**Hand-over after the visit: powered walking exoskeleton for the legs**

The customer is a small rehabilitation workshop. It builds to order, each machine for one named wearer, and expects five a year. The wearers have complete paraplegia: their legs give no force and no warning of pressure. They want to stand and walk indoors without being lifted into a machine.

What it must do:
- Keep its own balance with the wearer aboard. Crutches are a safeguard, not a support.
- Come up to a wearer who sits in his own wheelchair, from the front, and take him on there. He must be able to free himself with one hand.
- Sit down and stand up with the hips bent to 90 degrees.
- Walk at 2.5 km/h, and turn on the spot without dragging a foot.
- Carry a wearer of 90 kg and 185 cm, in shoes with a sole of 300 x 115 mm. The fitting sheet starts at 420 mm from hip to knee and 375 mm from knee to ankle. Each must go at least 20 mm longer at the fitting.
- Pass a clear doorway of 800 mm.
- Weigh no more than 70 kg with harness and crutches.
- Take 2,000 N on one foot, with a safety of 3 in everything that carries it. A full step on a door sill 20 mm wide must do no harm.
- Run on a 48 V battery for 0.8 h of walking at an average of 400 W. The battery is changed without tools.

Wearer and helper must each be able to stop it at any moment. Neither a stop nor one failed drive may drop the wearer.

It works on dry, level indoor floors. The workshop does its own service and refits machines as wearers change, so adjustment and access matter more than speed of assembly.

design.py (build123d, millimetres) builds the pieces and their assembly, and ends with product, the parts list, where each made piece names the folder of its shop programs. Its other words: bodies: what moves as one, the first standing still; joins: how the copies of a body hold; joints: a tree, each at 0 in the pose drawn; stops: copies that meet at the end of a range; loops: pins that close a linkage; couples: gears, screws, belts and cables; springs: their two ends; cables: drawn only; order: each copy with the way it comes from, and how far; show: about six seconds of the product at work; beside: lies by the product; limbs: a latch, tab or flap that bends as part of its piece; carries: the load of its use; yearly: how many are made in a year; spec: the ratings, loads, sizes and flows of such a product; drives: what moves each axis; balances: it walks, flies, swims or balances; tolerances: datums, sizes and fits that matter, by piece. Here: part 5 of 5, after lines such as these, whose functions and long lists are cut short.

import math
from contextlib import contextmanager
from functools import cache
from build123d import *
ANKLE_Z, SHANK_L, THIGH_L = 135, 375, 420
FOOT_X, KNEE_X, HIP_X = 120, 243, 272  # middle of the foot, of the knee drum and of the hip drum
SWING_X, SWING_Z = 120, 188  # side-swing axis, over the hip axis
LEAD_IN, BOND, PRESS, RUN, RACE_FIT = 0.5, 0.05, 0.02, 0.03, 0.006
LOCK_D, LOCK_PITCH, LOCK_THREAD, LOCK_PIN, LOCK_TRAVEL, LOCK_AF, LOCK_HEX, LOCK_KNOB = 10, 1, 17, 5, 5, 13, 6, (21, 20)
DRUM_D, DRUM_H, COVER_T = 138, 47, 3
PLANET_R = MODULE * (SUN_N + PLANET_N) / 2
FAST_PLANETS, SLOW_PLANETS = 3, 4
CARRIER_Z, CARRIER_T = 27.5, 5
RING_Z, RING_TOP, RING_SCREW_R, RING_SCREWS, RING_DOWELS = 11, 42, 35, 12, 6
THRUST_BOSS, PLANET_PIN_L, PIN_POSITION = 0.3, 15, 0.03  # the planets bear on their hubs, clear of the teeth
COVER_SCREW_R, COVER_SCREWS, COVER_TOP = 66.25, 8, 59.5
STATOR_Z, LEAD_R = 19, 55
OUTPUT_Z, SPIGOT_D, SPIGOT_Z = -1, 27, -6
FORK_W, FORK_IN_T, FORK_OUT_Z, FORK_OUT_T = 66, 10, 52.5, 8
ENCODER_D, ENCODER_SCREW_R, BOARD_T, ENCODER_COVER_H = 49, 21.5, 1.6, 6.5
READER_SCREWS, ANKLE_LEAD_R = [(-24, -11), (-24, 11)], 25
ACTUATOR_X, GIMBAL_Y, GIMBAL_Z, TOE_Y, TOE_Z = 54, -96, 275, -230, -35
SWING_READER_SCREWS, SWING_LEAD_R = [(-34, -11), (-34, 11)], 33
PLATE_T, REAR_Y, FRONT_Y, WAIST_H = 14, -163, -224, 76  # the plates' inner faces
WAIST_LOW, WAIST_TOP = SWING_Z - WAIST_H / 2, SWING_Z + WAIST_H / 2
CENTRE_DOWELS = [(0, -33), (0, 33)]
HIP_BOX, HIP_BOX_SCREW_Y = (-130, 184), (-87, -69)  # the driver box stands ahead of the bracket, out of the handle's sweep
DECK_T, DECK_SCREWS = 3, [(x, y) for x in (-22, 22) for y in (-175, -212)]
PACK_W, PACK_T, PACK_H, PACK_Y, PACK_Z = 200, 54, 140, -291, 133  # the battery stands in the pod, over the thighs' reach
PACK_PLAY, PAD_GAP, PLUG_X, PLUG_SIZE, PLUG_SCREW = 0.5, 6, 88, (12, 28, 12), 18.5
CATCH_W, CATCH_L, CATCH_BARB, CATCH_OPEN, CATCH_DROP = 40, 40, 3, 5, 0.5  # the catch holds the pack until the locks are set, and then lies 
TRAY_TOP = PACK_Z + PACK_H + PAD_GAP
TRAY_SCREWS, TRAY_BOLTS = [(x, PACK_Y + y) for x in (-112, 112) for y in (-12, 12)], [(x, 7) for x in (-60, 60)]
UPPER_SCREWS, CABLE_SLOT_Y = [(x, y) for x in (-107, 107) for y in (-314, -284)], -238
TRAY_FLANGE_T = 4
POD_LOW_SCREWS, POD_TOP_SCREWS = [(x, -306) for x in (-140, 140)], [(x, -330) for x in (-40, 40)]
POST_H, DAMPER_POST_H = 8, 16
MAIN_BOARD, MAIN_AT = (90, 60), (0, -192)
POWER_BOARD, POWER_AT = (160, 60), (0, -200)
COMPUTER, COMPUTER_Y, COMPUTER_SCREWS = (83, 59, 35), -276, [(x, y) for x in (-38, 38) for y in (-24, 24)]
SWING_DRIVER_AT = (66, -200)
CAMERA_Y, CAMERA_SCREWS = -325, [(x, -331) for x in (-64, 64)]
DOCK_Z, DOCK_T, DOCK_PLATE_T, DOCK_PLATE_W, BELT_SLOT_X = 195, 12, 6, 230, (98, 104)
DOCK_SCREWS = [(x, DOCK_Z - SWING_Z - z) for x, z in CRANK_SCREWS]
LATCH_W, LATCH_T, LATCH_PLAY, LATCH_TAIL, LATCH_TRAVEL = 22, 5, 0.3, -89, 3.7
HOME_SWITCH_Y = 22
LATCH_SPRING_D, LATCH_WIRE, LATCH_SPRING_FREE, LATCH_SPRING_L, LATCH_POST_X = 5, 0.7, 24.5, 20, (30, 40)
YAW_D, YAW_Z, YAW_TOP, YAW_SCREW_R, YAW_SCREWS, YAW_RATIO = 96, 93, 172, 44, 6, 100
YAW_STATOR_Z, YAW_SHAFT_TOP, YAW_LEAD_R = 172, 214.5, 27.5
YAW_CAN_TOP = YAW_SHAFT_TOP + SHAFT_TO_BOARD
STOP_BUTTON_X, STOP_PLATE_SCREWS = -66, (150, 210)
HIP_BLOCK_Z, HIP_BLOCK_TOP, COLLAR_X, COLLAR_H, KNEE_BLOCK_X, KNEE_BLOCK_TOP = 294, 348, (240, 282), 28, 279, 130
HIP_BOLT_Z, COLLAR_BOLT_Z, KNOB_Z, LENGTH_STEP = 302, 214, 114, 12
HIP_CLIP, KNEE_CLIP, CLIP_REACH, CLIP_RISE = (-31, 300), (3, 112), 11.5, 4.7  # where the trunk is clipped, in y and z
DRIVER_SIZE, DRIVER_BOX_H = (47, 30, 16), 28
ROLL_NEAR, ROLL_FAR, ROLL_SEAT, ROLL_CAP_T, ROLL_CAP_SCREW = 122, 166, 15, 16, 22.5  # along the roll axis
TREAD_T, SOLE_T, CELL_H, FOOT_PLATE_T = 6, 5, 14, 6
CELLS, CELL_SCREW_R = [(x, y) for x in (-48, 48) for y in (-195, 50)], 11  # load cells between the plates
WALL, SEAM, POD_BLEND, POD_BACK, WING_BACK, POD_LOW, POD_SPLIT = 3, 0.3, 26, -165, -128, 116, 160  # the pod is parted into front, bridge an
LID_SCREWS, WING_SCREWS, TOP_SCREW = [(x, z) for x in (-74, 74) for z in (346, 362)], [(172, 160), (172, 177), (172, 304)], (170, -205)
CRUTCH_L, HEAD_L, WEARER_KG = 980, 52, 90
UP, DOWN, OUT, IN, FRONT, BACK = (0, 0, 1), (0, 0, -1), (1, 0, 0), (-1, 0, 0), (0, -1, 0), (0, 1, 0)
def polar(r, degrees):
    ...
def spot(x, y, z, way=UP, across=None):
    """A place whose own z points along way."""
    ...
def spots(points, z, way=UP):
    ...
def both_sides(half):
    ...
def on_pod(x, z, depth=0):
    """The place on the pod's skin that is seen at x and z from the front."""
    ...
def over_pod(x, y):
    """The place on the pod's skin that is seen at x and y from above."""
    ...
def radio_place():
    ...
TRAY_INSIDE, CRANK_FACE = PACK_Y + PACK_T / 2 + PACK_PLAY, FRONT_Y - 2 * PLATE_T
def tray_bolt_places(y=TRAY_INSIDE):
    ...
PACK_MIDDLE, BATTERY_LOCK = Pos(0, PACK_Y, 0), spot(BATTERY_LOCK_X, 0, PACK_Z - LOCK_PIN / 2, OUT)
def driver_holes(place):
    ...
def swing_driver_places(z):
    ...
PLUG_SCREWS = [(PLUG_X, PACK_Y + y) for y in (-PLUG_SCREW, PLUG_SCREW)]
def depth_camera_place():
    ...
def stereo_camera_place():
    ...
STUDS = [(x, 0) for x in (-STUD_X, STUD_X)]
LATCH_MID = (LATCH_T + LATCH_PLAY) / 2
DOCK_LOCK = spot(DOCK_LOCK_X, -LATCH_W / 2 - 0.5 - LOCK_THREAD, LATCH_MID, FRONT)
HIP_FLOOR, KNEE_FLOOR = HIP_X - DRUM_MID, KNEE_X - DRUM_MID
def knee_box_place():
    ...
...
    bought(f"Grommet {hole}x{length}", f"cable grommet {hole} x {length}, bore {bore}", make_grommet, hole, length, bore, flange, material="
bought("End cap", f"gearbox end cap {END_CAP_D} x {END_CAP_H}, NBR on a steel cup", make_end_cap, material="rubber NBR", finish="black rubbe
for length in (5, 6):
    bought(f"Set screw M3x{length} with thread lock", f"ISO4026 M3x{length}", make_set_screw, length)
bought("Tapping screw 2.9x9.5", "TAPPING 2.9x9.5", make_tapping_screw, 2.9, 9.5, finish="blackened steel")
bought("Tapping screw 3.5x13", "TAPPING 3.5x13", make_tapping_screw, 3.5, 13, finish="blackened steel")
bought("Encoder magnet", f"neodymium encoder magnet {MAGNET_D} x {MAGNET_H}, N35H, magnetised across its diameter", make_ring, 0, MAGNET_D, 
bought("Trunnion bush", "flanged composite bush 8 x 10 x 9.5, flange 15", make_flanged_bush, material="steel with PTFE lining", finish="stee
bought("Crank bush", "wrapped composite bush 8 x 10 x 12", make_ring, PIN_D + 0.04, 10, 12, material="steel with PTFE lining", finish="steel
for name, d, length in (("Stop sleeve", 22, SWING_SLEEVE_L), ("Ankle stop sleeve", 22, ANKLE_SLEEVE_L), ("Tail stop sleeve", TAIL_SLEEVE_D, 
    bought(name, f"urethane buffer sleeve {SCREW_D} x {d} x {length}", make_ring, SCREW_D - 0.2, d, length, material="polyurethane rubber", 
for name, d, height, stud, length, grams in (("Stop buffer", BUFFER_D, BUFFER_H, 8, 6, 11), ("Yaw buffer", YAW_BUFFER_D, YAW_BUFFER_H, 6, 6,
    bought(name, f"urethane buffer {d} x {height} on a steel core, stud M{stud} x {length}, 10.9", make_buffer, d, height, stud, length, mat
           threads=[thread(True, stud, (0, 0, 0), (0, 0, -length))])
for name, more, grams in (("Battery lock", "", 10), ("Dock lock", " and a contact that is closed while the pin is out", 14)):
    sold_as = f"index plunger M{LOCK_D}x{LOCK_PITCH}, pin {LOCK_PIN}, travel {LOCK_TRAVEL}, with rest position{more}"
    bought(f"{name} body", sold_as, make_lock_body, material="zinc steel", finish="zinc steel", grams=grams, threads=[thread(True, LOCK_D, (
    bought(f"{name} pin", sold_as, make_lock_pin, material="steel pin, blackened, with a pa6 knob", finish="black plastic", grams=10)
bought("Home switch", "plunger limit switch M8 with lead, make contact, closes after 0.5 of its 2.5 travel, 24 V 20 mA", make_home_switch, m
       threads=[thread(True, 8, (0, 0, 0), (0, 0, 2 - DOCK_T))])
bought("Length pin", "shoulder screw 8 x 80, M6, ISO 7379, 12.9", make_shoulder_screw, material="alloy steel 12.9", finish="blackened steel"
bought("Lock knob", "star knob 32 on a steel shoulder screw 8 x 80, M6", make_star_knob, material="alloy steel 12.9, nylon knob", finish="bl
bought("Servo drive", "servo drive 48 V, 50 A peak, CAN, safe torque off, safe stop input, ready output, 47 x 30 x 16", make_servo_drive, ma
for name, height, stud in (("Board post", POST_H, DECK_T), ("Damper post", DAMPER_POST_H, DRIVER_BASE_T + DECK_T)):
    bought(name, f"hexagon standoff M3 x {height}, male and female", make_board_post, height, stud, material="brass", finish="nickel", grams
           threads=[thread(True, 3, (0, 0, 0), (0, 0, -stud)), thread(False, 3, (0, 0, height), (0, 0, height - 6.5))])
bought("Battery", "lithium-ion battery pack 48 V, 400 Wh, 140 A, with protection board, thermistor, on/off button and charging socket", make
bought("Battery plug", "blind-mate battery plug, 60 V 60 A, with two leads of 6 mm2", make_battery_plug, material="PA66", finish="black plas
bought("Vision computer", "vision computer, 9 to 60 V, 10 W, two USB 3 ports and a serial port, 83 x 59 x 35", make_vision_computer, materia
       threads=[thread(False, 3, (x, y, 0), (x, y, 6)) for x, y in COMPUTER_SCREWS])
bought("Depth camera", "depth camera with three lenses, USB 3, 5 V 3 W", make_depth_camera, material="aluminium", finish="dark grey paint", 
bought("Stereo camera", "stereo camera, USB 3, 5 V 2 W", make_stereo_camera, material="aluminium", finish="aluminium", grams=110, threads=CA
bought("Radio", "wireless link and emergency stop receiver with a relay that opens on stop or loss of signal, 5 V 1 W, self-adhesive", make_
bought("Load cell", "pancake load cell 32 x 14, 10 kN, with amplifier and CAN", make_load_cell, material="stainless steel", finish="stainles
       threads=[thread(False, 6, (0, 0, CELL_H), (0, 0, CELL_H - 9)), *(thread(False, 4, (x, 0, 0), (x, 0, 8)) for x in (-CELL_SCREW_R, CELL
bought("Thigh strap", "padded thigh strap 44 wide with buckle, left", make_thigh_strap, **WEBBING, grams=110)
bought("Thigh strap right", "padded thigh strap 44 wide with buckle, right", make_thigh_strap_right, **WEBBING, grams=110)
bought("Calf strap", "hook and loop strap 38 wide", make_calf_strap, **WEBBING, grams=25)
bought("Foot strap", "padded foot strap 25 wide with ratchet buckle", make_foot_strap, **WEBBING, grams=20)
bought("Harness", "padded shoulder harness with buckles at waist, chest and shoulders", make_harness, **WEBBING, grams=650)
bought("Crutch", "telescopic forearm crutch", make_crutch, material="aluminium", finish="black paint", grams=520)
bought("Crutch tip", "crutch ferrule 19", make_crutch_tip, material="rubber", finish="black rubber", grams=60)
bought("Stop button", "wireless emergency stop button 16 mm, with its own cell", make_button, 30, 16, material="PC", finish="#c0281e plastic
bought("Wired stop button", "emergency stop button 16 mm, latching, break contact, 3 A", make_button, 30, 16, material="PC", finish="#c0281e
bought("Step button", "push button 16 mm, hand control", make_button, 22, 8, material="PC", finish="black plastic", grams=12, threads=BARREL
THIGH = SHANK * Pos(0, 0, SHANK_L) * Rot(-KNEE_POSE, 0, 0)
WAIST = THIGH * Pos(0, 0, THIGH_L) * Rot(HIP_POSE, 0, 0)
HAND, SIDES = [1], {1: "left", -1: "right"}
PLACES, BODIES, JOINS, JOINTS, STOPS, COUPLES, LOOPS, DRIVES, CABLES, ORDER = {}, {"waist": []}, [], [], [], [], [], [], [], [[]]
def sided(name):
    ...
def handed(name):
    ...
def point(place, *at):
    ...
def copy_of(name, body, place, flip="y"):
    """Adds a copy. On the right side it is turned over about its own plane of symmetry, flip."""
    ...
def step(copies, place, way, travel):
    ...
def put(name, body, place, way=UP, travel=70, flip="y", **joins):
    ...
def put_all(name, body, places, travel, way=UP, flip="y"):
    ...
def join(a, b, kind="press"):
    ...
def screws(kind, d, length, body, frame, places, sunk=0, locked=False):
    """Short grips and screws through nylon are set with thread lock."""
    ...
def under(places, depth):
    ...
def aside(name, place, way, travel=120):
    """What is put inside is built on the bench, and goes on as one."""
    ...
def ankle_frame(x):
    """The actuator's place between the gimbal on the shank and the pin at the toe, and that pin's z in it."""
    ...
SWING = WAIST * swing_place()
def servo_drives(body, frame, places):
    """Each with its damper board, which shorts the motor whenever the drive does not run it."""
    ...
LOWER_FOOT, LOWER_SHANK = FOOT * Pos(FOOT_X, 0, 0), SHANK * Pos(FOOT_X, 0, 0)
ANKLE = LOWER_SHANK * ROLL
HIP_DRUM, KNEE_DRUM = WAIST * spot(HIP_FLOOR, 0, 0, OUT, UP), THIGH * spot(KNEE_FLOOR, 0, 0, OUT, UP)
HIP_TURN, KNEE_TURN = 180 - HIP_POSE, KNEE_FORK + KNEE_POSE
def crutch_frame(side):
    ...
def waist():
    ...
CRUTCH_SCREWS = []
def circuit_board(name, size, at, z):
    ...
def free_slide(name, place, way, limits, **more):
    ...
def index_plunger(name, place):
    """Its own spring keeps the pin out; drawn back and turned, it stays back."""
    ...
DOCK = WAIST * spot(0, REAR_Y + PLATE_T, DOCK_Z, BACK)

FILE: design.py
LATCH_SPRING = DOCK * spot(LATCH_POST_X[1], 0, LATCH_MID, OUT)


def dock():
    """The robot walks up to the seated wearer until the studs snap in; then the lock is let into the latch."""
    with aside("dock bar", DOCK, UP, 30):
        put("Dock bar", "waist", DOCK)
        latch = put("Dock latch", "dock latch", DOCK * Pos(0, 0, LATCH_PLAY / 2), DOWN, 20)
        step([copy_of("Latch spring", "waist", LATCH_SPRING)], DOCK, DOWN, 20)
        put("Home switch", "waist", DOCK * spot(0, HOME_SWITCH_Y, 0, DOWN), travel=15)
    screws("Countersunk", 8, 25, "waist", DOCK, spots(DOCK_SCREWS, DOCK_T))
    with aside("worn harness", DOCK, UP, 60):
        plate = put("Dock plate", "harness", DOCK * Pos(0, 0, DOCK_T))
        studs = put_all("Dock stud", "harness", [DOCK * p for p in spots(STUDS, DOCK_T, DOWN)], 35, DOWN)
        for stud in studs:
            join(stud, plate)
        ORDER[-1].append({"put": [copy_of("Harness", "harness", WAIST)], "in_place": "threaded"})  # its ends are led round the plate's bars and sewn back
    ORDER[-1][-1]["aside"] = {latch: [-LATCH_TRAVEL, 0, 0]}
    index_plunger("Dock lock", DOCK * DOCK_LOCK)
    free_slide("dock latch", DOCK, IN, [0, LATCH_TRAVEL], after={"dock lock": LOCK_TRAVEL})
    free_slide("harness", DOCK, BACK, [0, 30], comes_out=True, after={"dock lock": LOCK_TRAVEL, "dock latch": LATCH_TRAVEL}, holds_by=[latch, studs[0]])


def pod():
    body, top, low, upper = "waist", WAIST_TOP + DECK_T, WAIST_LOW - DECK_T, TRAY_TOP + DECK_T
    put("Top deck", body, WAIST * Pos(0, 0, WAIST_TOP), travel=20)
    screws("Button", 4, 10, body, WAIST, spots(DECK_SCREWS, top))
    circuit_board("Main board", MAIN_BOARD, MAIN_AT, top)
    servo_drives(body, WAIST, swing_driver_places(top))
    with aside("lower deck", WAIST, FRONT, 150):
        put("Lower deck", body, WAIST * Pos(0, 0, low))
        put("Battery tray", body, WAIST, travel=40)
        for HAND[0] in SIDES:
            put("Battery lock block", body, WAIST * PACK_MIDDLE, DOWN, 20)
        HAND[0] = 1
        screws("Cap", 4, 16, body, WAIST, spots(TRAY_SCREWS, WAIST_LOW + TRAY_FLANGE_T), locked=True)
    screws("Button", 4, 10, body, WAIST, spots(DECK_SCREWS, low, DOWN))
    screws("Countersunk", 6, 20, body, WAIST, under(tray_bolt_places(), 0.3), 60, locked=True)
    with aside("cameras", WAIST, FRONT):
        put("Camera bracket", body, WAIST)
        for name, place in (("Depth camera", depth_camera_place()), ("Stereo camera", stereo_camera_place())):
            put(name, body, WAIST * place, travel=20)
            screws("Button", 3, 8, body, WAIST, driver_holes(place * spot(0, 0, -4, DOWN)))
    screws("Button", 3, 8, body, WAIST, spots(CAMERA_SCREWS, WAIST_LOW + 4))
    with aside("upper deck", WAIST, UP, 60):
        deck = put("Upper deck", body, WAIST * Pos(0, 0, TRAY_TOP))
        put("Vision computer", body, WAIST * Pos(0, COMPUTER_Y, upper), travel=20)
        screws("Button", 3, 8, body, WAIST * Pos(0, COMPUTER_Y), spots(COMPUTER_SCREWS, TRAY_TOP, DOWN))
        put("Foam pad", body, WAIST * spot(-35, PACK_Y, TRAY_TOP, DOWN, BACK), travel=15, glue=deck)
        put("Battery plug", body, WAIST, travel=30)
        screws("Button", 3, 6, body, WAIST, spots(PLUG_SCREWS, upper + 3))
        circuit_board("Power board", POWER_BOARD, POWER_AT, upper)
    put_all("Tapping screw 3.5x13", body, [WAIST * p for p in spots(UPPER_SCREWS, upper)], 15)
    put("Pod front", body, WAIST, FRONT, 200)
    put_all("Tapping screw 3.5x13", body, [WAIST * p for p in spots(POD_LOW_SCREWS, low, DOWN)], 15)
    put_all("Tapping screw 3.5x13", body, [WAIST * p for p in spots(POD_TOP_SCREWS, top + 5)], 15)
    put("Pod bridge", body, WAIST)
    for HAND[0] in SIDES:
        put(handed("Pod wing"), body, WAIST, (0.6, -0.64, 0.48), 200, "x")
        for x, z in WING_SCREWS:
            put("Tapping screw 2.9x9.5", body, WAIST * on_pod(x, z), travel=12)
    HAND[0] = 1
    for x, y in both_sides([TOP_SCREW]):
        put("Tapping screw 2.9x9.5", body, WAIST * over_pod(x, y), travel=12)
    lid = put("Pod lid", body, WAIST, (0, -0.6, 0.8))
    for x, z in LID_SCREWS:
        put("Tapping screw 2.9x9.5", body, WAIST * on_pod(x, z), travel=12)
    put("Radio", body, WAIST * radio_place() * Pos(0, 0, 1.5), travel=20, glue=lid)
    battery = put("Battery", "battery", WAIST, DOWN, PACK_H + 30)  # it is changed from below without tools, or charged where it is
    opened = {"battery catch": CATCH_OPEN}
    for HAND[0] in SIDES:
        pin = index_plunger("Battery lock", WAIST * PACK_MIDDLE * BATTERY_LOCK)
        opened[sided("battery lock")] = LOCK_TRAVEL
    HAND[0] = 1
    free_slide("battery", WAIST * Pos(0, PACK_Y, PACK_Z), DOWN, [0, PACK_H + 20], comes_out=True, after=opened, holds_by=[pin, battery])
    dock()
    for side, button in (("left", "Stop button"), ("right", "Step button")):
        frame = crutch_frame(side)
        crutch = put("Crutch", body, frame, OUT if side == "left" else IN)
        put("Crutch tip", body, frame, DOWN, 60, press=crutch)
        with aside(f"{button.lower()} head", frame, FRONT):
            put("Control head", body, frame * CRUTCH_GRIP, press=crutch)
            put(button, body, frame * CRUTCH_GRIP * Pos(0, 0, HEAD_L), travel=30)
        CRUTCH_SCREWS.append(put("Set screw M3x6 with thread lock", body, frame * CRUTCH_GRIP * HEAD_LOCK, travel=10))


@cache
def shape(name):
    return BUILDERS[name]()


def numbered(name):
    return [f"{name}-{k + 1}" for k in range(len(PLACES[name]))]


def copies(name):
    return [place * shape(name) for place in PLACES[name]]


waist()
pod()


# ---------------------------------------------------------------- Cables
# Rails
#   48 V battery with its on/off button, 140 A at most, fused at 40 A: two leads of 6 mm2 from its plug to the power board
#   48 V drives, 26 A lasting, behind the power board's switch: a trunk to each leg (2 x 2.5 mm2, fused at 20 A, with CAN and the run and enable lines),
#     and a lead to each side-swing drive (2 x 1.5 mm2, fused at 15 A for both), with a second for its CAN, run and enable lines
#   48 V ahead of the switch, fused at 2 A: the vision computer, which feeds both cameras through USB 3
#   5 V, 3 A, from the power board's converter: main board, radio and stop loop. 3.3 V on the main board. Each drive feeds its own encoders with 5 V
# Drives, each with an encoder lead and a motor lead in PTFE: 3 x 1.5 mm2 to the drums, 3 x 0.5 mm2 to the others
#   top deck: both side swings. Hip box: hip rotation and hip. Thigh plate: knee. Knee box: both ankle screws
#   The trunk loops from drive to drive, and crosses the side-swing, hip and knee joints on their axes
#   If the main board falls silent, each drive holds its place; the supply does not hang on any processor
# Sensors
#   Every motor encoder counts turns on a cell of its own while the supply is off, so that the joints' angles are known at switch-on
#   ankle roll encoder: the inner ankle drive. Load cells: a chain on the leg's CAN. Inertial unit: on the main board
#   vision computer, radio, the step button's coiled lead, the dock lock's contact and the dock's home switch: sockets of the main board
#   The robot stands up only while both dock contacts are closed, and stops and sounds its buzzer if one opens
# Stop: 5 V runs through the wired button behind the left hip and the radio's relay (the button on the left crutch) to two latches on the power board
#   Run line, to every drive's safe stop input: it falls at once with either button, a lost radio link or the main board's halt, and torque stays on.
#     The drives keep to a safe speed while the lifted foot is set down, and then hold the stance, or sit the wearer down at that speed
#   Enable line, to every drive's safe torque off and to the 48 V switch: it falls when the wired button has been in for about 30 s,
#     or when the main board gives both halt and cut, with the wearer seated. The radio never opens it
#   Neither line comes back by itself: only a reset from the step button raises them, with the loop closed
#   At 43 V, a tenth of the pack's charge, the main board sounds its buzzer, halts and sits the wearer down, long before the pack's protection opens
#   The joints have no brakes. Each damper board shorts its motor unless its drive is ready, the enable line high and its own supply over 33 V:
#     a knee whose drive trips, or whose fuse blows, sinks at 20 to 50 degrees a second, and the main board halts the other drives
TRUNK_D, MOTOR_LEAD_D, SMALL_LEAD_D, SIGNAL_D, BEND_RATIO = 7, 5.5, 3.5, 2.6, 6
PLUG_Z, SOCKET_Z = TRAY_TOP + DECK_T + POST_H + BOARD_T + 2, WAIST_TOP + DECK_T + POST_H + BOARD_T + 2
SIGNAL_ROW, SOCKETS_X = -25.5, dict(zip(("right leg", "right swing", "main", "left swing", "left leg", "radio", "button"), (-64, -53, -37.5, -22, -11, -2, 6)))  # along the power board's front edge
LEG_PLUGS_X, SWING_PLUGS_X, PLUG_ROW, COMPUTER_PLUG = {-1: -64, 1: -52}, {-1: -41, 1: -33}, 20, (24, 25)
DOCK_SOCKETS = {"lock": (39, 8), "home": (-28, 24)}  # on the main board
COIL_R, COIL_PITCH, ROLL_ENCODER_Z = 8, 10, ROLL_FAR + ROLL_CAP_T + BOARD_T + 2.2
TRUNK_LOOP_Z, LEAD_LOOP_Z = 73, 82  # the trunk and the hip drive's leads hang in a loop under their box, as slack for hip rotation
KNEE_BOW_Y, ANKLE_BOW_Z, ROLL_BOW_Y = 78, 68, -150  # bows in the leads, as slack for the longest thigh and shank and for the ankle cans' swing


def on(body, frame, *corners):
    return [(sided(body), Vector(point(frame, *corner))) for corner in corners]


def waypoint(body, at, way):
    return [body, [round(v, 2) for v in at], [round(v, 3) for v in way]]

def bent(d, corners):
    """Points with directions at both ends of each bend; a bend takes as much of its straights as it may."""
    legs = [b - a for (_, a), (_, b) in zip(corners, corners[1:])]
    ways = [leg.normalized() for leg in legs]
    turns = [0, *(math.tan(math.acos(min(a.dot(b), 1)) / 2) for a, b in zip(ways, ways[1:])), 0]
    room = [0.98 * leg.length / max(a + b, 0.001) for leg, a, b in zip(legs, turns, turns[1:])]
    through = [waypoint(*corners[0], ways[0])]
    for k, (body, at) in enumerate(corners[1:-1]):
        reach = turns[k + 1] * min(BEND_RATIO * d, room[k], room[k + 1])
        through += [waypoint(body, at - ways[k] * reach, ways[k]), waypoint(body, at + ways[k + 1] * reach, ways[k + 1])][reach < 0.1:]
    return through + [waypoint(*corners[-1], ways[-1])]


def cable(d, *runs, finish="black rubber"):
    CABLES.append({"d": d, "finish": finish, "through": bent(d, sum(runs, []))})


def in_pod(*corners):
    return on("waist", WAIST, *corners)


def from_pod(*corners):
    """Corners in the pod that are not mirrored for the right leg."""
    return in_pod(*((HAND[0] * x, y, z) for x, y, z in corners))


UP_THE_TRAY = [(SWING_X - 4, -280, SWING_Z + 6), (126, -280, 250), (124, -274, 304), (96, -236, 322)]  # from the side-swing axis


def on_power_board(x, y, rise):
    """Up out of one of its sockets."""
    return [(POWER_AT[0] + x, POWER_AT[1] + y, z) for z in (PLUG_Z, PLUG_Z + rise)]


def pod_cables():
    upper, (width, depth, _) = TRAY_TOP + DECK_T, COMPUTER
    for y, plug_y, colour in ((6.2, 6, "#b3261e rubber"), (-1, -6, "black rubber")):
        cable(MOTOR_LEAD_D, in_pod(*on_power_board(62, y, 42), (PLUG_X, -252 + plug_y, 336), (PLUG_X, PACK_Y + plug_y, 316), (PLUG_X, PACK_Y + plug_y, upper + 3)), finish=colour)
    cable(SMALL_LEAD_D, in_pod(*on_power_board(SOCKETS_X["main"], SIGNAL_ROW, 30), (-14, CABLE_SLOT_Y, PLUG_Z + 30), (-14, CABLE_SLOT_Y, 266), (0, -217, 260), (0, -217, SOCKET_Z)))
    cable(SIGNAL_D, in_pod(*on_power_board(*COMPUTER_PLUG, 36), (24, -228, PLUG_Z + 36), (24, -232, upper + 20), (24, COMPUTER_Y + depth / 2, upper + 20)))
    cable(SIGNAL_D, in_pod((width / 2, -254, upper + 14), (56, -254, upper + 14), (56, CABLE_SLOT_Y, upper + 8), (56, CABLE_SLOT_Y, 266), (39, -202, 266), (39, -202, SOCKET_Z)))
    for hand, half, z in ((1, 47, 196), (-1, 56, 169)):  # the cameras' USB leads
        cable(SMALL_LEAD_D, in_pod((hand * half, -339, z), (hand * 72, -339, z), (hand * 72, -328, 232), (hand * 66, -328, upper + 12), (hand * 64, -292, upper + 14), (hand * width / 2, -292, upper + 14)))
    data, relay = [(-8, CABLE_SLOT_Y, 322), (-8, CABLE_SLOT_Y, 268), (-39, -202, 262), (-39, -202, SOCKET_Z)], on_power_board(SOCKETS_X["radio"], SIGNAL_ROW, 26)[::-1]
    for x, end in ((-16, data), (16, relay)):  # the radio's data and its stop relay
        hole = WAIST * on_pod(x, 384)
        cable(SMALL_LEAD_D, on("waist", WAIST * radio_place(), (2 * x, 22, 8), (2 * x, 40, 8)), in_pod((2.5 * x, -246, 433), (0.1 * x, -250, 433)), on("waist", hole, (0, 0, 22), (0, 0, -30)), in_pod(*end))
    cable(SIGNAL_D, on("hip link", WAIST, (HIP_X, -STOP_BUTTON_X, YAW_TOP + 5 + DECK_T - 20), (HIP_X, -STOP_BUTTON_X, 138), (228, 42, 138), (216, 0, 140), (238, -110, 156), (226, -172, 156), (184, -198, 154), (169, -266, 160)),
          in_pod(*UP_THE_TRAY, (60, -226, 322), *on_power_board(SOCKETS_X["button"], SIGNAL_ROW, 28)[::-1]))


def dock_cables():
    lock, home = ([(MAIN_AT[0] + x, MAIN_AT[1] + y, z) for z in (268, SOCKET_Z)] for x, y in DOCK_SOCKETS.values())
    cable(SIGNAL_D, on("waist", DOCK * DOCK_LOCK, (-LOCK_AF / 2, 0, LOCK_HEX / 2), (-30, 0, LOCK_HEX / 2)), in_pod((92, -150, 268), *lock))
    cable(SIGNAL_D, on("waist", DOCK, (0, HOME_SWITCH_Y, -12), (0, HOME_SWITCH_Y, -40)), in_pod((0, -220, 194), (0, -256.3, 194), (-24, -256.3, 268), *home))


def coiled_lead():
    """From the step button, down in a loop and up past the right hip."""
    head = crutch_frame("right") * CRUTCH_GRIP
    down = bent(SIGNAL_D, on("waist", head, (0, -15, 32), (0, -40, 32)) + on("waist", Location(), (-428, -128, 850)))
    HAND[0] = -1
    up = bent(SIGNAL_D, on("waist", Location(), (372, -128, 850), (368, -128, 900)) + on("hip link", WAIST, (340, -206, 70), (296, -200, 156), (234, -192, 156), (184, -198, 154), (169, -266, 160))
              + in_pod(*UP_THE_TRAY, (46, CABLE_SLOT_Y, 322), (46, CABLE_SLOT_Y, 268), (39, -184, 268), (39, -184, SOCKET_Z)))
    hang = Spline((-428, -128, 830), (-430, -128, 680), (-400, -128, 566), (-374, -128, 680), (-372, -128, 830))
    quarters = 4 * round(hang.length / COIL_PITCH)
    coil = []
    for k in range(quarters + 1):
        along = hang % (k / quarters)
        side, way = (Vector(BACK) * math.cos(t) + along.cross(Vector(BACK)) * math.sin(t) for t in (k * math.pi / 2, (k + 1) * math.pi / 2))
        coil.append(waypoint("waist", hang @ (k / quarters) + side * COIL_R, (way * math.tau * COIL_R + along * COIL_PITCH).normalized()))
    CABLES.append({"d": SIGNAL_D, "finish": "black rubber", "through": down + coil + up})


def swing_cables():
    (x, y), z, side = SWING_DRIVER_AT, WAIST_TOP + DECK_T + 9, SIDES[HAND[0]]
    outer, front = x + DRIVER_SIZE[1] / 2, y - 17
    cable(MOTOR_LEAD_D, from_pod(*on_power_board(SWING_PLUGS_X[HAND[0]], PLUG_ROW, 44)), in_pod((30, CABLE_SLOT_Y, PLUG_Z + 44), (30, CABLE_SLOT_Y, 256), (x - 8, -243, z + 2), (x - 8, front, z + 2)))
    cable(SIGNAL_D, from_pod(*on_power_board(SOCKETS_X[f"{side} swing"], SIGNAL_ROW, 24)), in_pod((38, CABLE_SLOT_Y + 3, PLUG_Z + 24), (38, CABLE_SLOT_Y + 3, 262), (x + 8, -234, z + 4), (x + 8, front, z + 4)))
    cable(SMALL_LEAD_D, in_pod((outer, y - 12, z), (93, y - 13, z), (95, -229, z + 8), (125, -229, 264)), on("swing can", SWING, (-SWING_LEAD_R, -12, -42), (-SWING_LEAD_R, 0, -12), (-SWING_LEAD_R, 0, 19)))
    cable(SIGNAL_D, in_pod((outer, y - 4, z + 4), (90, y - 5, z + 4), (91, -225, z + 14), (122, -225, 270)), on("swing can", SWING, (-SWING_LEAD_R, -17, -40), (-SWING_LEAD_R, -8, 2), (-49, -4, 12), (-49, 0, 68), (-39, 0, 68)))


def hip_cables():
    link, y, low, high, clipped = "hip link", HIP_BOX[0], HIP_BOX[1] - 17, HIP_BOX[1] + 17, HIP_FLOOR + FORK_OUT_Z + CLIP_RISE
    socket_z = YAW_CAN_TOP + BOARD_T + 2.2
    cable(SIGNAL_D, from_pod(*on_power_board(SOCKETS_X[f"{SIDES[HAND[0]]} leg"], SIGNAL_ROW, 40)), in_pod((92, -232, 338)))  # its CAN, run and enable cores join the trunk
    cable(TRUNK_D, from_pod(*on_power_board(LEG_PLUGS_X[HAND[0]], PLUG_ROW, 54)), in_pod((96, -226, 346), (116, -268, 318), (SWING_X - 6, -270, SWING_Z + 6)),
          on(link, WAIST, (160, -262, 163), (176, -190, 155), (232, -180, 155), (300, -190, 156), (308, -184, 110), (308, y - 8, 110), (308, y - 8, low)))
    cable(TRUNK_D, on(link, WAIST, (309.5, y + 1.5, low), (309.5, y + 1.5, TRUNK_LOOP_Z)), on("hip", WAIST, (322, -62, 80), (321.5, -12, 50), (321.5, -2, 10)),
          on("thigh", THIGH, (321.5, -6, 395), (318, -39, 362), (clipped, HIP_CLIP[0], 318), (clipped, HIP_CLIP[0], 272), (295, 7, 250), (295, 7, COLLAR_BOLT_Z + 17)))
    cable(MOTOR_LEAD_D, on(link, WAIST, (311, y + 8.5, low), (311, y + 8.5, LEAD_LOOP_Z)), on("hip", WAIST, (313, -46, 88), (318, 0, LEAD_R), (HIP_FLOOR + 51, 0, LEAD_R), (HIP_FLOOR + 43, 0, LEAD_R)))
    cable(SIGNAL_D, on(link, WAIST, (304, y + 9, low), (304, y + 9, LEAD_LOOP_Z)), on("hip", WAIST, (306, -62, 80), (310.3, -24, 40), (310.3, 0, 36), (310.3, 0, 20)))
    cable(SMALL_LEAD_D, on(link, WAIST, (304, y - 7, high), (304, y - 7, 240), (HIP_X, -106, 274), (HIP_X, -YAW_LEAD_R, 274), (HIP_X, -YAW_LEAD_R, 186)))
    cable(SIGNAL_D, on(link, WAIST, (306, y + 7, high), (306, y + 7, 244), (280, -102, 271), (HIP_X + 3.5, -46, 271), (HIP_X + 3.5, -46, socket_z), (HIP_X + 3.5, -20, socket_z)))


def knee_cables():
    low, fork, box = COLLAR_BOLT_Z - 17, KNEE_DRUM * Rot(0, 0, KNEE_TURN), LOWER_SHANK * knee_box_place()
    cable(TRUNK_D, on("thigh", THIGH, (296, 6, low), (296, 6, 152), (KNEE_BLOCK_X + CLIP_RISE, KNEE_CLIP[0], 129), (KNEE_BLOCK_X + CLIP_RISE, KNEE_CLIP[0], 100), (284.5, -4, 62), (292, 0, 36), (292, 0, 10)),
          on("shank", fork, (24, -14, 74), (53, -30.5, 65), (92, -53, 61)), on("shank", box, (80, -7, 12), (17, -7, 12)))
    cable(MOTOR_LEAD_D, on("thigh", THIGH, (296, 23, low), (296, 23, 177), (298, KNEE_BOW_Y, 162), (283, 26, 76), (284, 0, LEAD_R), (KNEE_FLOOR + 51, 0, LEAD_R), (KNEE_FLOOR + 43, 0, LEAD_R)))
    cable(SIGNAL_D, on("thigh", THIGH, (292, 28, low), (292, 28, 188), (283, KNEE_BOW_Y, 120), (282, 32, 74), (281.3, 3, 38), (281.3, 3, 20)))


def ankle_cables():
    box, shank = LOWER_SHANK * knee_box_place(), LOWER_SHANK
    for name, hand in (("outer ankle can", 1), ("inner ankle can", -1)):
        can, _ = ankle_frame(FOOT_X + hand * ACTUATOR_X)
        cable(SMALL_LEAD_D, on("shank", box, (-17, -8.5 * hand, 13.5), (-54, -8.5 * hand, 13.5), (-50, 5 - 29 * hand, ANKLE_BOW_Z)), on(name, can, (0, ANKLE_LEAD_R * hand, 24), (0, ANKLE_LEAD_R * hand, -8)))
        cable(SIGNAL_D, on("shank", box, (-17, -4.5 * hand, 17), (-52, -4.5 * hand, 17), (-56, -20 * hand, ANKLE_BOW_Z)), on(name, can, (-24, 33 * hand, 16), (-24, 17 * hand, 16)))
    cable(SIGNAL_D, on("shank", box, (-17, 2, 9), (-52, 2, 9)), on("shank", shank, (-4, -110, 262), (-4, ROLL_BOW_Y, 220), (-4, -110, 175)), on("shank", ANKLE, (0, 38, ROLL_ENCODER_Z), (0, 20, ROLL_ENCODER_Z)))
    cell_z = TREAD_T + SOLE_T + CELL_H / 2 - ANKLE_Z
    (x, toe), (_, heel) = CELLS[2:]
    for ends in (((-x, heel - 16), (-x, toe + 16)), ((16 - x, toe), (x - 16, toe)), ((16 - x, heel), (x - 16, heel))):
        cable(SIGNAL_D, on("foot", LOWER_FOOT, *((*end, cell_z) for end in ends)))
    cable(SIGNAL_D, on("shank", box, (-17, -2, 9), (-50, -2, 9)), on("shank", shank, (4, -110, 262), (4, -110, 186), (22, -112, 166)), on("shank", ANKLE, (36, 34, 158), (34.5, 2, 146), (33, -16, 134)),
          on("yoke", ANKLE, (44, -23, 108), (67, -20, 78), (67, -21, 24)),
          on("foot", LOWER_FOOT, (68, -14, -30), (68, -62, -74), (56, -64, -100), (54, -64, cell_z), (x, -100, cell_z), (x, toe + 16, cell_z)))


pod_cables()
dock_cables()
coiled_lead()
for HAND[0] in SIDES:
    swing_cables()
    hip_cables()
    knee_cables()
    ankle_cables()
HAND[0] = 1

if __name__ == "__main__":
    assembly = Compound(children=[
        *copies("Waist block"),  # Waist block
        *copies("Pin 5x14"),  # Pin 5x14
        *copies("Waist plate"),  # Waist plate
        *copies("Cap screw M6x20"),  # Cap screw M6x20
        *copies("Bearing NJ1005 inner ring"),  # Bearing NJ1005 inner ring
        *copies("Bearing NJ1005 outer ring"),  # Bearing NJ1005 outer ring
        *copies("Swing block"),  # Swing block
        *copies("Swing shaft"),  # Swing shaft
        *copies("Trunnion bush"),  # Trunnion bush
        *copies("Swing can"),  # Swing can
        *copies("Pin 8x20"),  # Pin 8x20
        *copies("Grommet 6x3"),  # Grommet 6x3
        *copies("Swing motor stator"),  # Swing motor stator
        *copies("Swing motor windings"),  # Swing motor windings
        *copies("Swing rotor shaft"),  # Swing rotor shaft
        *copies("Swing encoder ring"),  # Swing encoder ring
        *copies("Bearing 7808 inner ring"),  # Bearing 7808 inner ring
        *copies("Bearing 7808 outer ring"),  # Bearing 7808 outer ring
        *copies("Swing lid"),  # Swing lid
        *copies("Swing motor rotor"),  # Swing motor rotor
        *copies("Cap screw M2.5x10"),  # Cap screw M2.5x10
        *copies("Bearing 7805 inner ring"),  # Bearing 7805 inner ring
        *copies("Bearing 7805 outer ring"),  # Bearing 7805 outer ring
        *copies("Lock nut M25"),  # Lock nut M25
        *copies("Swing encoder reader"),  # Swing encoder reader
        *copies("Cap screw M2.5x12"),  # Cap screw M2.5x12
        *copies("Swing ball nut"),  # Swing ball nut
        *copies("Cap screw M3x8"),  # Cap screw M3x8
        *copies("Swing ball screw"),  # Swing ball screw
        *copies("Stop sleeve"),  # Stop sleeve
        *copies("Rod fork"),  # Rod fork
        *copies("Set screw M3x6 with thread lock"),  # Set screw M3x6 with thread lock
        *copies("Tail stop sleeve"),  # Tail stop sleeve
        *copies("Tail washer"),  # Tail washer
        *copies("Button screw M8x12 with thread lock"),  # Button screw M8x12 with thread lock
        *copies("Swing cheek"),  # Swing cheek
        *copies("Cap screw M8x70"),  # Cap screw M8x70
        *copies("Waist pipe"),  # Waist pipe
        *copies("Cap screw M6x50"),  # Cap screw M6x50
        *copies("Nut M6"),  # Nut M6
        *copies("Hip bracket"),  # Hip bracket
        *copies("Cap screw M6x55"),  # Cap screw M6x55
        *copies("Yaw housing"),  # Yaw housing
        *copies("Pin 8x12"),  # Pin 8x12
        *copies("Yaw hub"),  # Yaw hub
        *copies("Bearing RB5013 inner ring"),  # Bearing RB5013 inner ring
        *copies("Bearing RB5013 outer ring"),  # Bearing RB5013 outer ring
        *copies("Yaw clamp ring"),  # Yaw clamp ring
        *copies("Yaw buffer"),  # Yaw buffer
        *copies("Cap screw M8x30"),  # Cap screw M8x30
        *copies("Hip driver plate"),  # Hip driver plate
        *copies("Driver plate"),  # Driver plate
        *copies("Countersunk screw M4x10"),  # Countersunk screw M4x10
        *copies("Servo drive"),  # Servo drive
        *copies("Damper post"),  # Damper post
        *copies("Damper board"),  # Damper board
        *copies("Button screw M3x6 with thread lock"),  # Button screw M3x6 with thread lock
        *copies("Driver box"),  # Driver box
        *copies("Cap screw M3x8 with thread lock"),  # Cap screw M3x8 with thread lock
        *copies("Cable tie"),  # Cable tie
        *copies("Swing block right"),  # Swing block right
        *copies("Swing cheek right"),  # Swing cheek right
        *copies("Yaw clamp ring right"),  # Yaw clamp ring right
        *copies("Crank bar"),  # Crank bar
        *copies("Crank bush"),  # Crank bush
        *copies("Cap screw M8x25"),  # Cap screw M8x25
        *copies("Pivot pin 8x24"),  # Pivot pin 8x24
        *copies("Circlip 8"),  # Circlip 8
        *copies("Drum"),  # Drum
        *copies("Bearing 6810 inner ring"),  # Bearing 6810 inner ring
        *copies("Bearing 6810 outer ring"),  # Bearing 6810 outer ring
        *copies("Output carrier"),  # Output carrier
        *copies("Pin 8x28"),  # Pin 8x28
        *copies("Pin 8x35"),  # Pin 8x35
        *copies("Bearing 629 inner ring"),  # Bearing 629 inner ring
        *copies("Bearing 629 outer ring"),  # Bearing 629 outer ring
        *copies("Bearing 6815 inner ring"),  # Bearing 6815 inner ring
        *copies("Bearing 6815 outer ring"),  # Bearing 6815 outer ring
        *copies("Pin 3x12"),  # Pin 3x12
        *copies("Ring gear"),  # Ring gear
        *copies("Cap screw M3x12 with thread lock"),  # Cap screw M3x12 with thread lock
        *copies("Slow planet"),  # Slow planet
        *copies("Needle bearing 8"),  # Needle bearing 8
        *copies("Fast carrier"),  # Fast carrier
        *copies("Slow sun"),  # Slow sun
        *copies("Bearing MR105 inner ring"),  # Bearing MR105 inner ring
        *copies("Bearing MR105 outer ring"),  # Bearing MR105 outer ring
        *copies("Fast planet"),  # Fast planet
        *copies("Needle bearing 5"),  # Needle bearing 5
        *copies("Planet pin"),  # Planet pin
        *copies("Rotor hub"),  # Rotor hub
        *copies("Drum motor rotor"),  # Drum motor rotor
        *copies("Rotor disc"),  # Rotor disc
        *copies("Countersunk screw M3x10"),  # Countersunk screw M3x10
        *copies("Fast sun"),  # Fast sun
        *copies("Magnet holder"),  # Magnet holder
        *copies("Encoder magnet"),  # Encoder magnet
        *copies("Drum motor stator"),  # Drum motor stator
        *copies("Drum motor windings"),  # Drum motor windings
        *copies("Bearing 6805 inner ring"),  # Bearing 6805 inner ring
        *copies("Bearing 6805 outer ring"),  # Bearing 6805 outer ring
        *copies("Drum cover"),  # Drum cover
        *copies("Button screw M3x8 with thread lock"),  # Button screw M3x8 with thread lock
        *copies("Grommet 8x3"),  # Grommet 8x3
        *copies("Encoder board"),  # Encoder board
        *copies("Encoder cover"),  # Encoder cover
        *copies("Cap screw M2.5x12 with thread lock"),  # Cap screw M2.5x12 with thread lock
        *copies("Stop buffer"),  # Stop buffer
        *copies("End cap"),  # End cap
        *copies("Output spacer"),  # Output spacer
        *copies("Knee output plate"),  # Knee output plate
        *copies("Pin 8x24"),  # Pin 8x24
        *copies("Cap screw M5x20"),  # Cap screw M5x20
        *copies("Knee spacer"),  # Knee spacer
        *copies("Fork plate"),  # Fork plate
        *copies("Knee block"),  # Knee block
        *copies("Thigh slider"),  # Thigh slider
        *copies("Lock knob"),  # Lock knob
        *copies("Washer M6"),  # Washer M6
        *copies("Thigh sleeve"),  # Thigh sleeve
        *copies("Thigh collar"),  # Thigh collar
        *copies("Length pin"),  # Length pin
        *copies("Thigh cuff"),  # Thigh cuff
        *copies("Cap screw M6x30"),  # Cap screw M6x30
        *copies("Hip block"),  # Hip block
        *copies("Cap screw M6x90"),  # Cap screw M6x90
        *copies("Hip output plate"),  # Hip output plate
        *copies("Pin 8x18"),  # Pin 8x18
        *copies("Yaw foot"),  # Yaw foot
        *copies("Cap screw M6x16"),  # Cap screw M6x16
        *copies("Handle"),  # Handle
        *copies("Cap screw M8x80"),  # Cap screw M8x80
        *copies("P-clip"),  # P-clip
        *copies("Button screw M4x8 with thread lock"),  # Button screw M4x8 with thread lock
        *copies("Yoke"),  # Yoke
        *copies("Roll shaft"),  # Roll shaft
        *copies("Cap screw M4x20 with thread lock"),  # Cap screw M4x20 with thread lock
        *copies("Pitch pin"),  # Pitch pin
        *copies("Bearing 6001 inner ring"),  # Bearing 6001 inner ring
        *copies("Bearing 6001 outer ring"),  # Bearing 6001 outer ring
        *copies("Side plate"),  # Side plate
        *copies("Side plate right"),  # Side plate right
        *copies("Toe bridge"),  # Toe bridge
        *copies("Cap screw M5x16"),  # Cap screw M5x16
        *copies("Foot plate"),  # Foot plate
        *copies("Load cell"),  # Load cell
        *copies("Countersunk screw M6x12"),  # Countersunk screw M6x12
        *copies("Foot holder"),  # Foot holder
        *copies("Countersunk screw M4x10 with thread lock"),  # Countersunk screw M4x10 with thread lock
        *copies("Foot strap"),  # Foot strap
        *copies("Sole plate"),  # Sole plate
        *copies("Tread"),  # Tread
        *copies("Foot cover"),  # Foot cover
        *copies("Cap screw M4x12 with thread lock"),  # Cap screw M4x12 with thread lock
        *copies("Roll shield"),  # Roll shield
        *copies("Bearing 32005 inner ring"),  # Bearing 32005 inner ring
        *copies("Bearing 32005 outer ring"),  # Bearing 32005 outer ring
        *copies("Shank"),  # Shank
        *copies("Roll cap"),  # Roll cap
        *copies("Cap screw M3x16"),  # Cap screw M3x16
        *copies("Shank rail"),  # Shank rail
        *copies("Gimbal bar"),  # Gimbal bar
        *copies("Knee bracket"),  # Knee bracket
        *copies("Ankle can"),  # Ankle can
        *copies("Ankle motor stator"),  # Ankle motor stator
        *copies("Ankle motor windings"),  # Ankle motor windings
        *copies("Ankle shaft"),  # Ankle shaft
        *copies("Ankle motor rotor"),  # Ankle motor rotor
        *copies("Ankle lid"),  # Ankle lid
        *copies("Knuckle"),  # Knuckle
        *copies("Pivot pin 8x20"),  # Pivot pin 8x20
        *copies("Grommet 6x10"),  # Grommet 6x10
        *copies("Bearing 6804 inner ring"),  # Bearing 6804 inner ring
        *copies("Bearing 6804 outer ring"),  # Bearing 6804 outer ring
        *copies("Lock nut M20"),  # Lock nut M20
        *copies("Ankle encoder ring"),  # Ankle encoder ring
        *copies("Ankle encoder reader"),  # Ankle encoder reader
        *copies("Ankle ball nut"),  # Ankle ball nut
        *copies("Ankle ball screw"),  # Ankle ball screw
        *copies("Ankle stop sleeve"),  # Ankle stop sleeve
        *copies("Shim 5"),  # Shim 5
        *copies("Bearing 625 inner ring"),  # Bearing 625 inner ring
        *copies("Bearing 625 outer ring"),  # Bearing 625 outer ring
        *copies("Button screw M5x16 with thread lock"),  # Button screw M5x16 with thread lock
        *copies("Pivot pin 8x30"),  # Pivot pin 8x30
        *copies("Shin shell"),  # Shin shell
        *copies("Slide sleeve"),  # Slide sleeve
        *copies("Button screw M6x16 with thread lock"),  # Button screw M6x16 with thread lock
        *copies("Shin pad"),  # Shin pad
        *copies("Calf strap"),  # Calf strap
        *copies("Cap screw M8x90"),  # Cap screw M8x90
        *copies("Knee cap"),  # Knee cap
        *copies("Thigh front"),  # Thigh front
        *copies("Thigh blade"),  # Thigh blade
        *copies("Cap screw M5x25"),  # Cap screw M5x25
        *copies("Strain wave flexspline"),  # Strain wave flexspline
        *copies("Cap screw M5x12"),  # Cap screw M5x12
        *copies("Strain wave circular spline"),  # Strain wave circular spline
        *copies("Cap screw M3x12"),  # Cap screw M3x12
        *copies("Yaw can"),  # Yaw can
        *copies("Grommet 4.5x5"),  # Grommet 4.5x5
        *copies("Yaw motor stator"),  # Yaw motor stator
        *copies("Yaw motor windings"),  # Yaw motor windings
        *copies("Yaw shaft"),  # Yaw shaft
        *copies("Yaw motor rotor"),  # Yaw motor rotor
        *copies("Bearing 6901 inner ring"),  # Bearing 6901 inner ring
        *copies("Bearing 6901 outer ring"),  # Bearing 6901 outer ring
        *copies("Strain wave wave generator"),  # Strain wave wave generator
        *copies("Set screw M3x5 with thread lock"),  # Set screw M3x5 with thread lock
        *copies("Lock nut M12"),  # Lock nut M12
        *copies("Cap screw M4x12"),  # Cap screw M4x12
        *copies("Stop plate"),  # Stop plate
        *copies("Cap screw M4x16"),  # Cap screw M4x16
        *copies("Wired stop button"),  # Wired stop button
        *copies("Thigh strap"),  # Thigh strap
        *copies("Clamp bar"),  # Clamp bar
        *copies("Countersunk screw M5x16 with thread lock"),  # Countersunk screw M5x16 with thread lock
        *copies("Handle right"),  # Handle right
        *copies("Foot cover right"),  # Foot cover right
        *copies("Knee bracket right"),  # Knee bracket right
        *copies("Knee cap right"),  # Knee cap right
        *copies("Thigh front right"),  # Thigh front right
        *copies("Thigh blade right"),  # Thigh blade right
        *copies("Thigh strap right"),  # Thigh strap right
        *copies("Top deck"),  # Top deck
        *copies("Button screw M4x10 with thread lock"),  # Button screw M4x10 with thread lock
        *copies("Board post"),  # Board post
        *copies("Main board"),  # Main board
        *copies("Cap screw M3x6"),  # Cap screw M3x6
        *copies("Lower deck"),  # Lower deck
        *copies("Battery tray"),  # Battery tray
        *copies("Battery lock block"),  # Battery lock block
        *copies("Cap screw M4x16 with thread lock"),  # Cap screw M4x16 with thread lock
        *copies("Countersunk screw M6x20 with thread lock"),  # Countersunk screw M6x20 with thread lock
        *copies("Camera bracket"),  # Camera bracket
        *copies("Depth camera"),  # Depth camera
        *copies("Stereo camera"),  # Stereo camera
        *copies("Upper deck"),  # Upper deck
        *copies("Vision computer"),  # Vision computer
        *copies("Foam pad"),  # Foam pad
        *copies("Battery plug"),  # Battery plug
        *copies("Power board"),  # Power board
        *copies("Tapping screw 3.5x13"),  # Tapping screw 3.5x13
        *copies("Pod front"),  # Pod front
        *copies("Pod bridge"),  # Pod bridge
        *copies("Pod wing"),  # Pod wing
        *copies("Tapping screw 2.9x9.5"),  # Tapping screw 2.9x9.5
        *copies("Pod wing right"),  # Pod wing right
        *copies("Pod lid"),  # Pod lid
        *copies("Radio"),  # Radio
        *copies("Battery"),  # Battery
        *copies("Battery lock body"),  # Battery lock body
        *copies("Battery lock pin"),  # Battery lock pin
        *copies("Dock bar"),  # Dock bar
        *copies("Dock latch"),  # Dock latch
        *copies("Latch spring"),  # Latch spring
        *copies("Home switch"),  # Home switch
        *copies("Countersunk screw M8x25"),  # Countersunk screw M8x25
        *copies("Dock plate"),  # Dock plate
        *copies("Dock stud"),  # Dock stud
        *copies("Harness"),  # Harness
        *copies("Dock lock body"),  # Dock lock body
        *copies("Dock lock pin"),  # Dock lock pin
        *copies("Crutch"),  # Crutch
        *copies("Crutch tip"),  # Crutch tip
        *copies("Control head"),  # Control head
        *copies("Stop button"),  # Stop button
        *copies("Step button"),  # Step button
    ])


def stride(swinging, standing, lifted):
    hip, knee, ankle, side, turn = (38, 48, 2, 7, 10) if lifted else (18, -14, -26, 0, 0)
    back = -8 if lifted else -20
    move = {f"{swinging} hip": hip, f"{swinging} knee": knee, f"{swinging} ankle pitch": ankle, f"{swinging} side swing": side, f"{swinging} hip rotation": turn, f"{swinging} ankle roll": side,
            f"{standing} hip": back, f"{standing} knee": -6 if lifted else -16, f"{standing} ankle pitch": 2 if lifted else 4}
    return {"move": move, "seconds": 0.9}


SHOW = [stride(*legs, lifted) for legs in (("left", "right"), ("right", "left"), ("left", "right")) for lifted in (True, False)]
SHOW.append({"move": {name: 0 for pose in SHOW for name in pose["move"]}, "seconds": 0.8})

product = {
    "name": "Self-balancing powered lower-limb walking exoskeleton",
    "yearly": 5,
    "pieces": {name: PIECES[name] for name in PLACES},
    "bodies": BODIES,
    "joins": JOINS,
    "joints": sorted(JOINTS, key=lambda joint: joint["name"] not in [drive["joint"] for drive in DRIVES]),  # the twelve axes first
    "stops": STOPS,
    "limbs": [{"name": "battery catch", "of": "Battery tray-1", "box": [[-CATCH_W / 2 - 1, TRAY_INSIDE - CATCH_BARB - 1, PACK_Z - 17], [CATCH_W / 2 + 1, TRAY_INSIDE + WALL + 1, PACK_Z + CATCH_L]],
               "at": point(WAIST, 0, TRAY_INSIDE + WALL / 2, PACK_Z + CATCH_L), "axis": list(OUT), "range": [0, CATCH_OPEN]}],
    "springs": [{"copy": "Latch spring-1", "from": ["waist", point(LATCH_SPRING)], "to": ["dock latch", point(LATCH_SPRING, 0, 0, LATCH_SPRING_L)]}],
    "loops": LOOPS,
    "couples": COUPLES,
    "drives": DRIVES,
    "balances": True,
    "beside": [copy for name in ("Crutch", "Crutch tip", "Control head", "Stop button", "Step button") for copy in numbered(name)] + CRUTCH_SCREWS,
    "cables": CABLES,
    "order": ORDER[0],
    "show": SHOW,
    "carries": [{"on": numbered("Foot plate"), "newtons": round(9.81 * WEARER_KG)}],
    "tolerances": {"Waist plate": {"general": "ISO 2768-mK", "datums": [[0, WAIST_H / 2 - 2, 0], *([x, z, PLATE_T / 2] for x, z in CENTRE_DOWELS)],
                                   "features": [{"at": [x, z, PLATE_T / 2], "position": 0.03} for x, z in ((-SWING_X, 0), (SWING_X, 0), *CENTRE_DOWELS)]},
                   **{name: {"general": "ISO 2768-mK", "datums": [[COVER_SCREW_R, 0, DRUM_H], [d / 2, 0, DRUM_H - 2]], "features": [{"at": [d / 2, 0, DRUM_H - 2], "size": band}]}
                      for name, d, band in (("Drum", 127 + BOND, "H7"), ("Drum cover", 127 + RUN, "h7"))},
                   **{name: {"general": "ISO 2768-mK", "datums": datums, "features": [{"at": [*polar(PLANET_R, 360 * k / pins), z], "position": PIN_POSITION} for k in range(pins)]}
                      for name, datums, pins, z in (("Output carrier", [[23, 0, OUTPUT_Z], [25, 0, RING_Z / 2]], SLOW_PLANETS, RING_Z / 2),
                                                    ("Fast carrier", [[0, 23, CARRIER_Z], [25, 0, CARRIER_Z + CARRIER_T / 2]], FAST_PLANETS, CARRIER_Z + CARRIER_T / 2))},
                   "together": [["Drum", "Ring gear"]]},
    "spec": {"grams": 55600, "volts": 48, "watts": 400, "run_hours": 0.8},
}
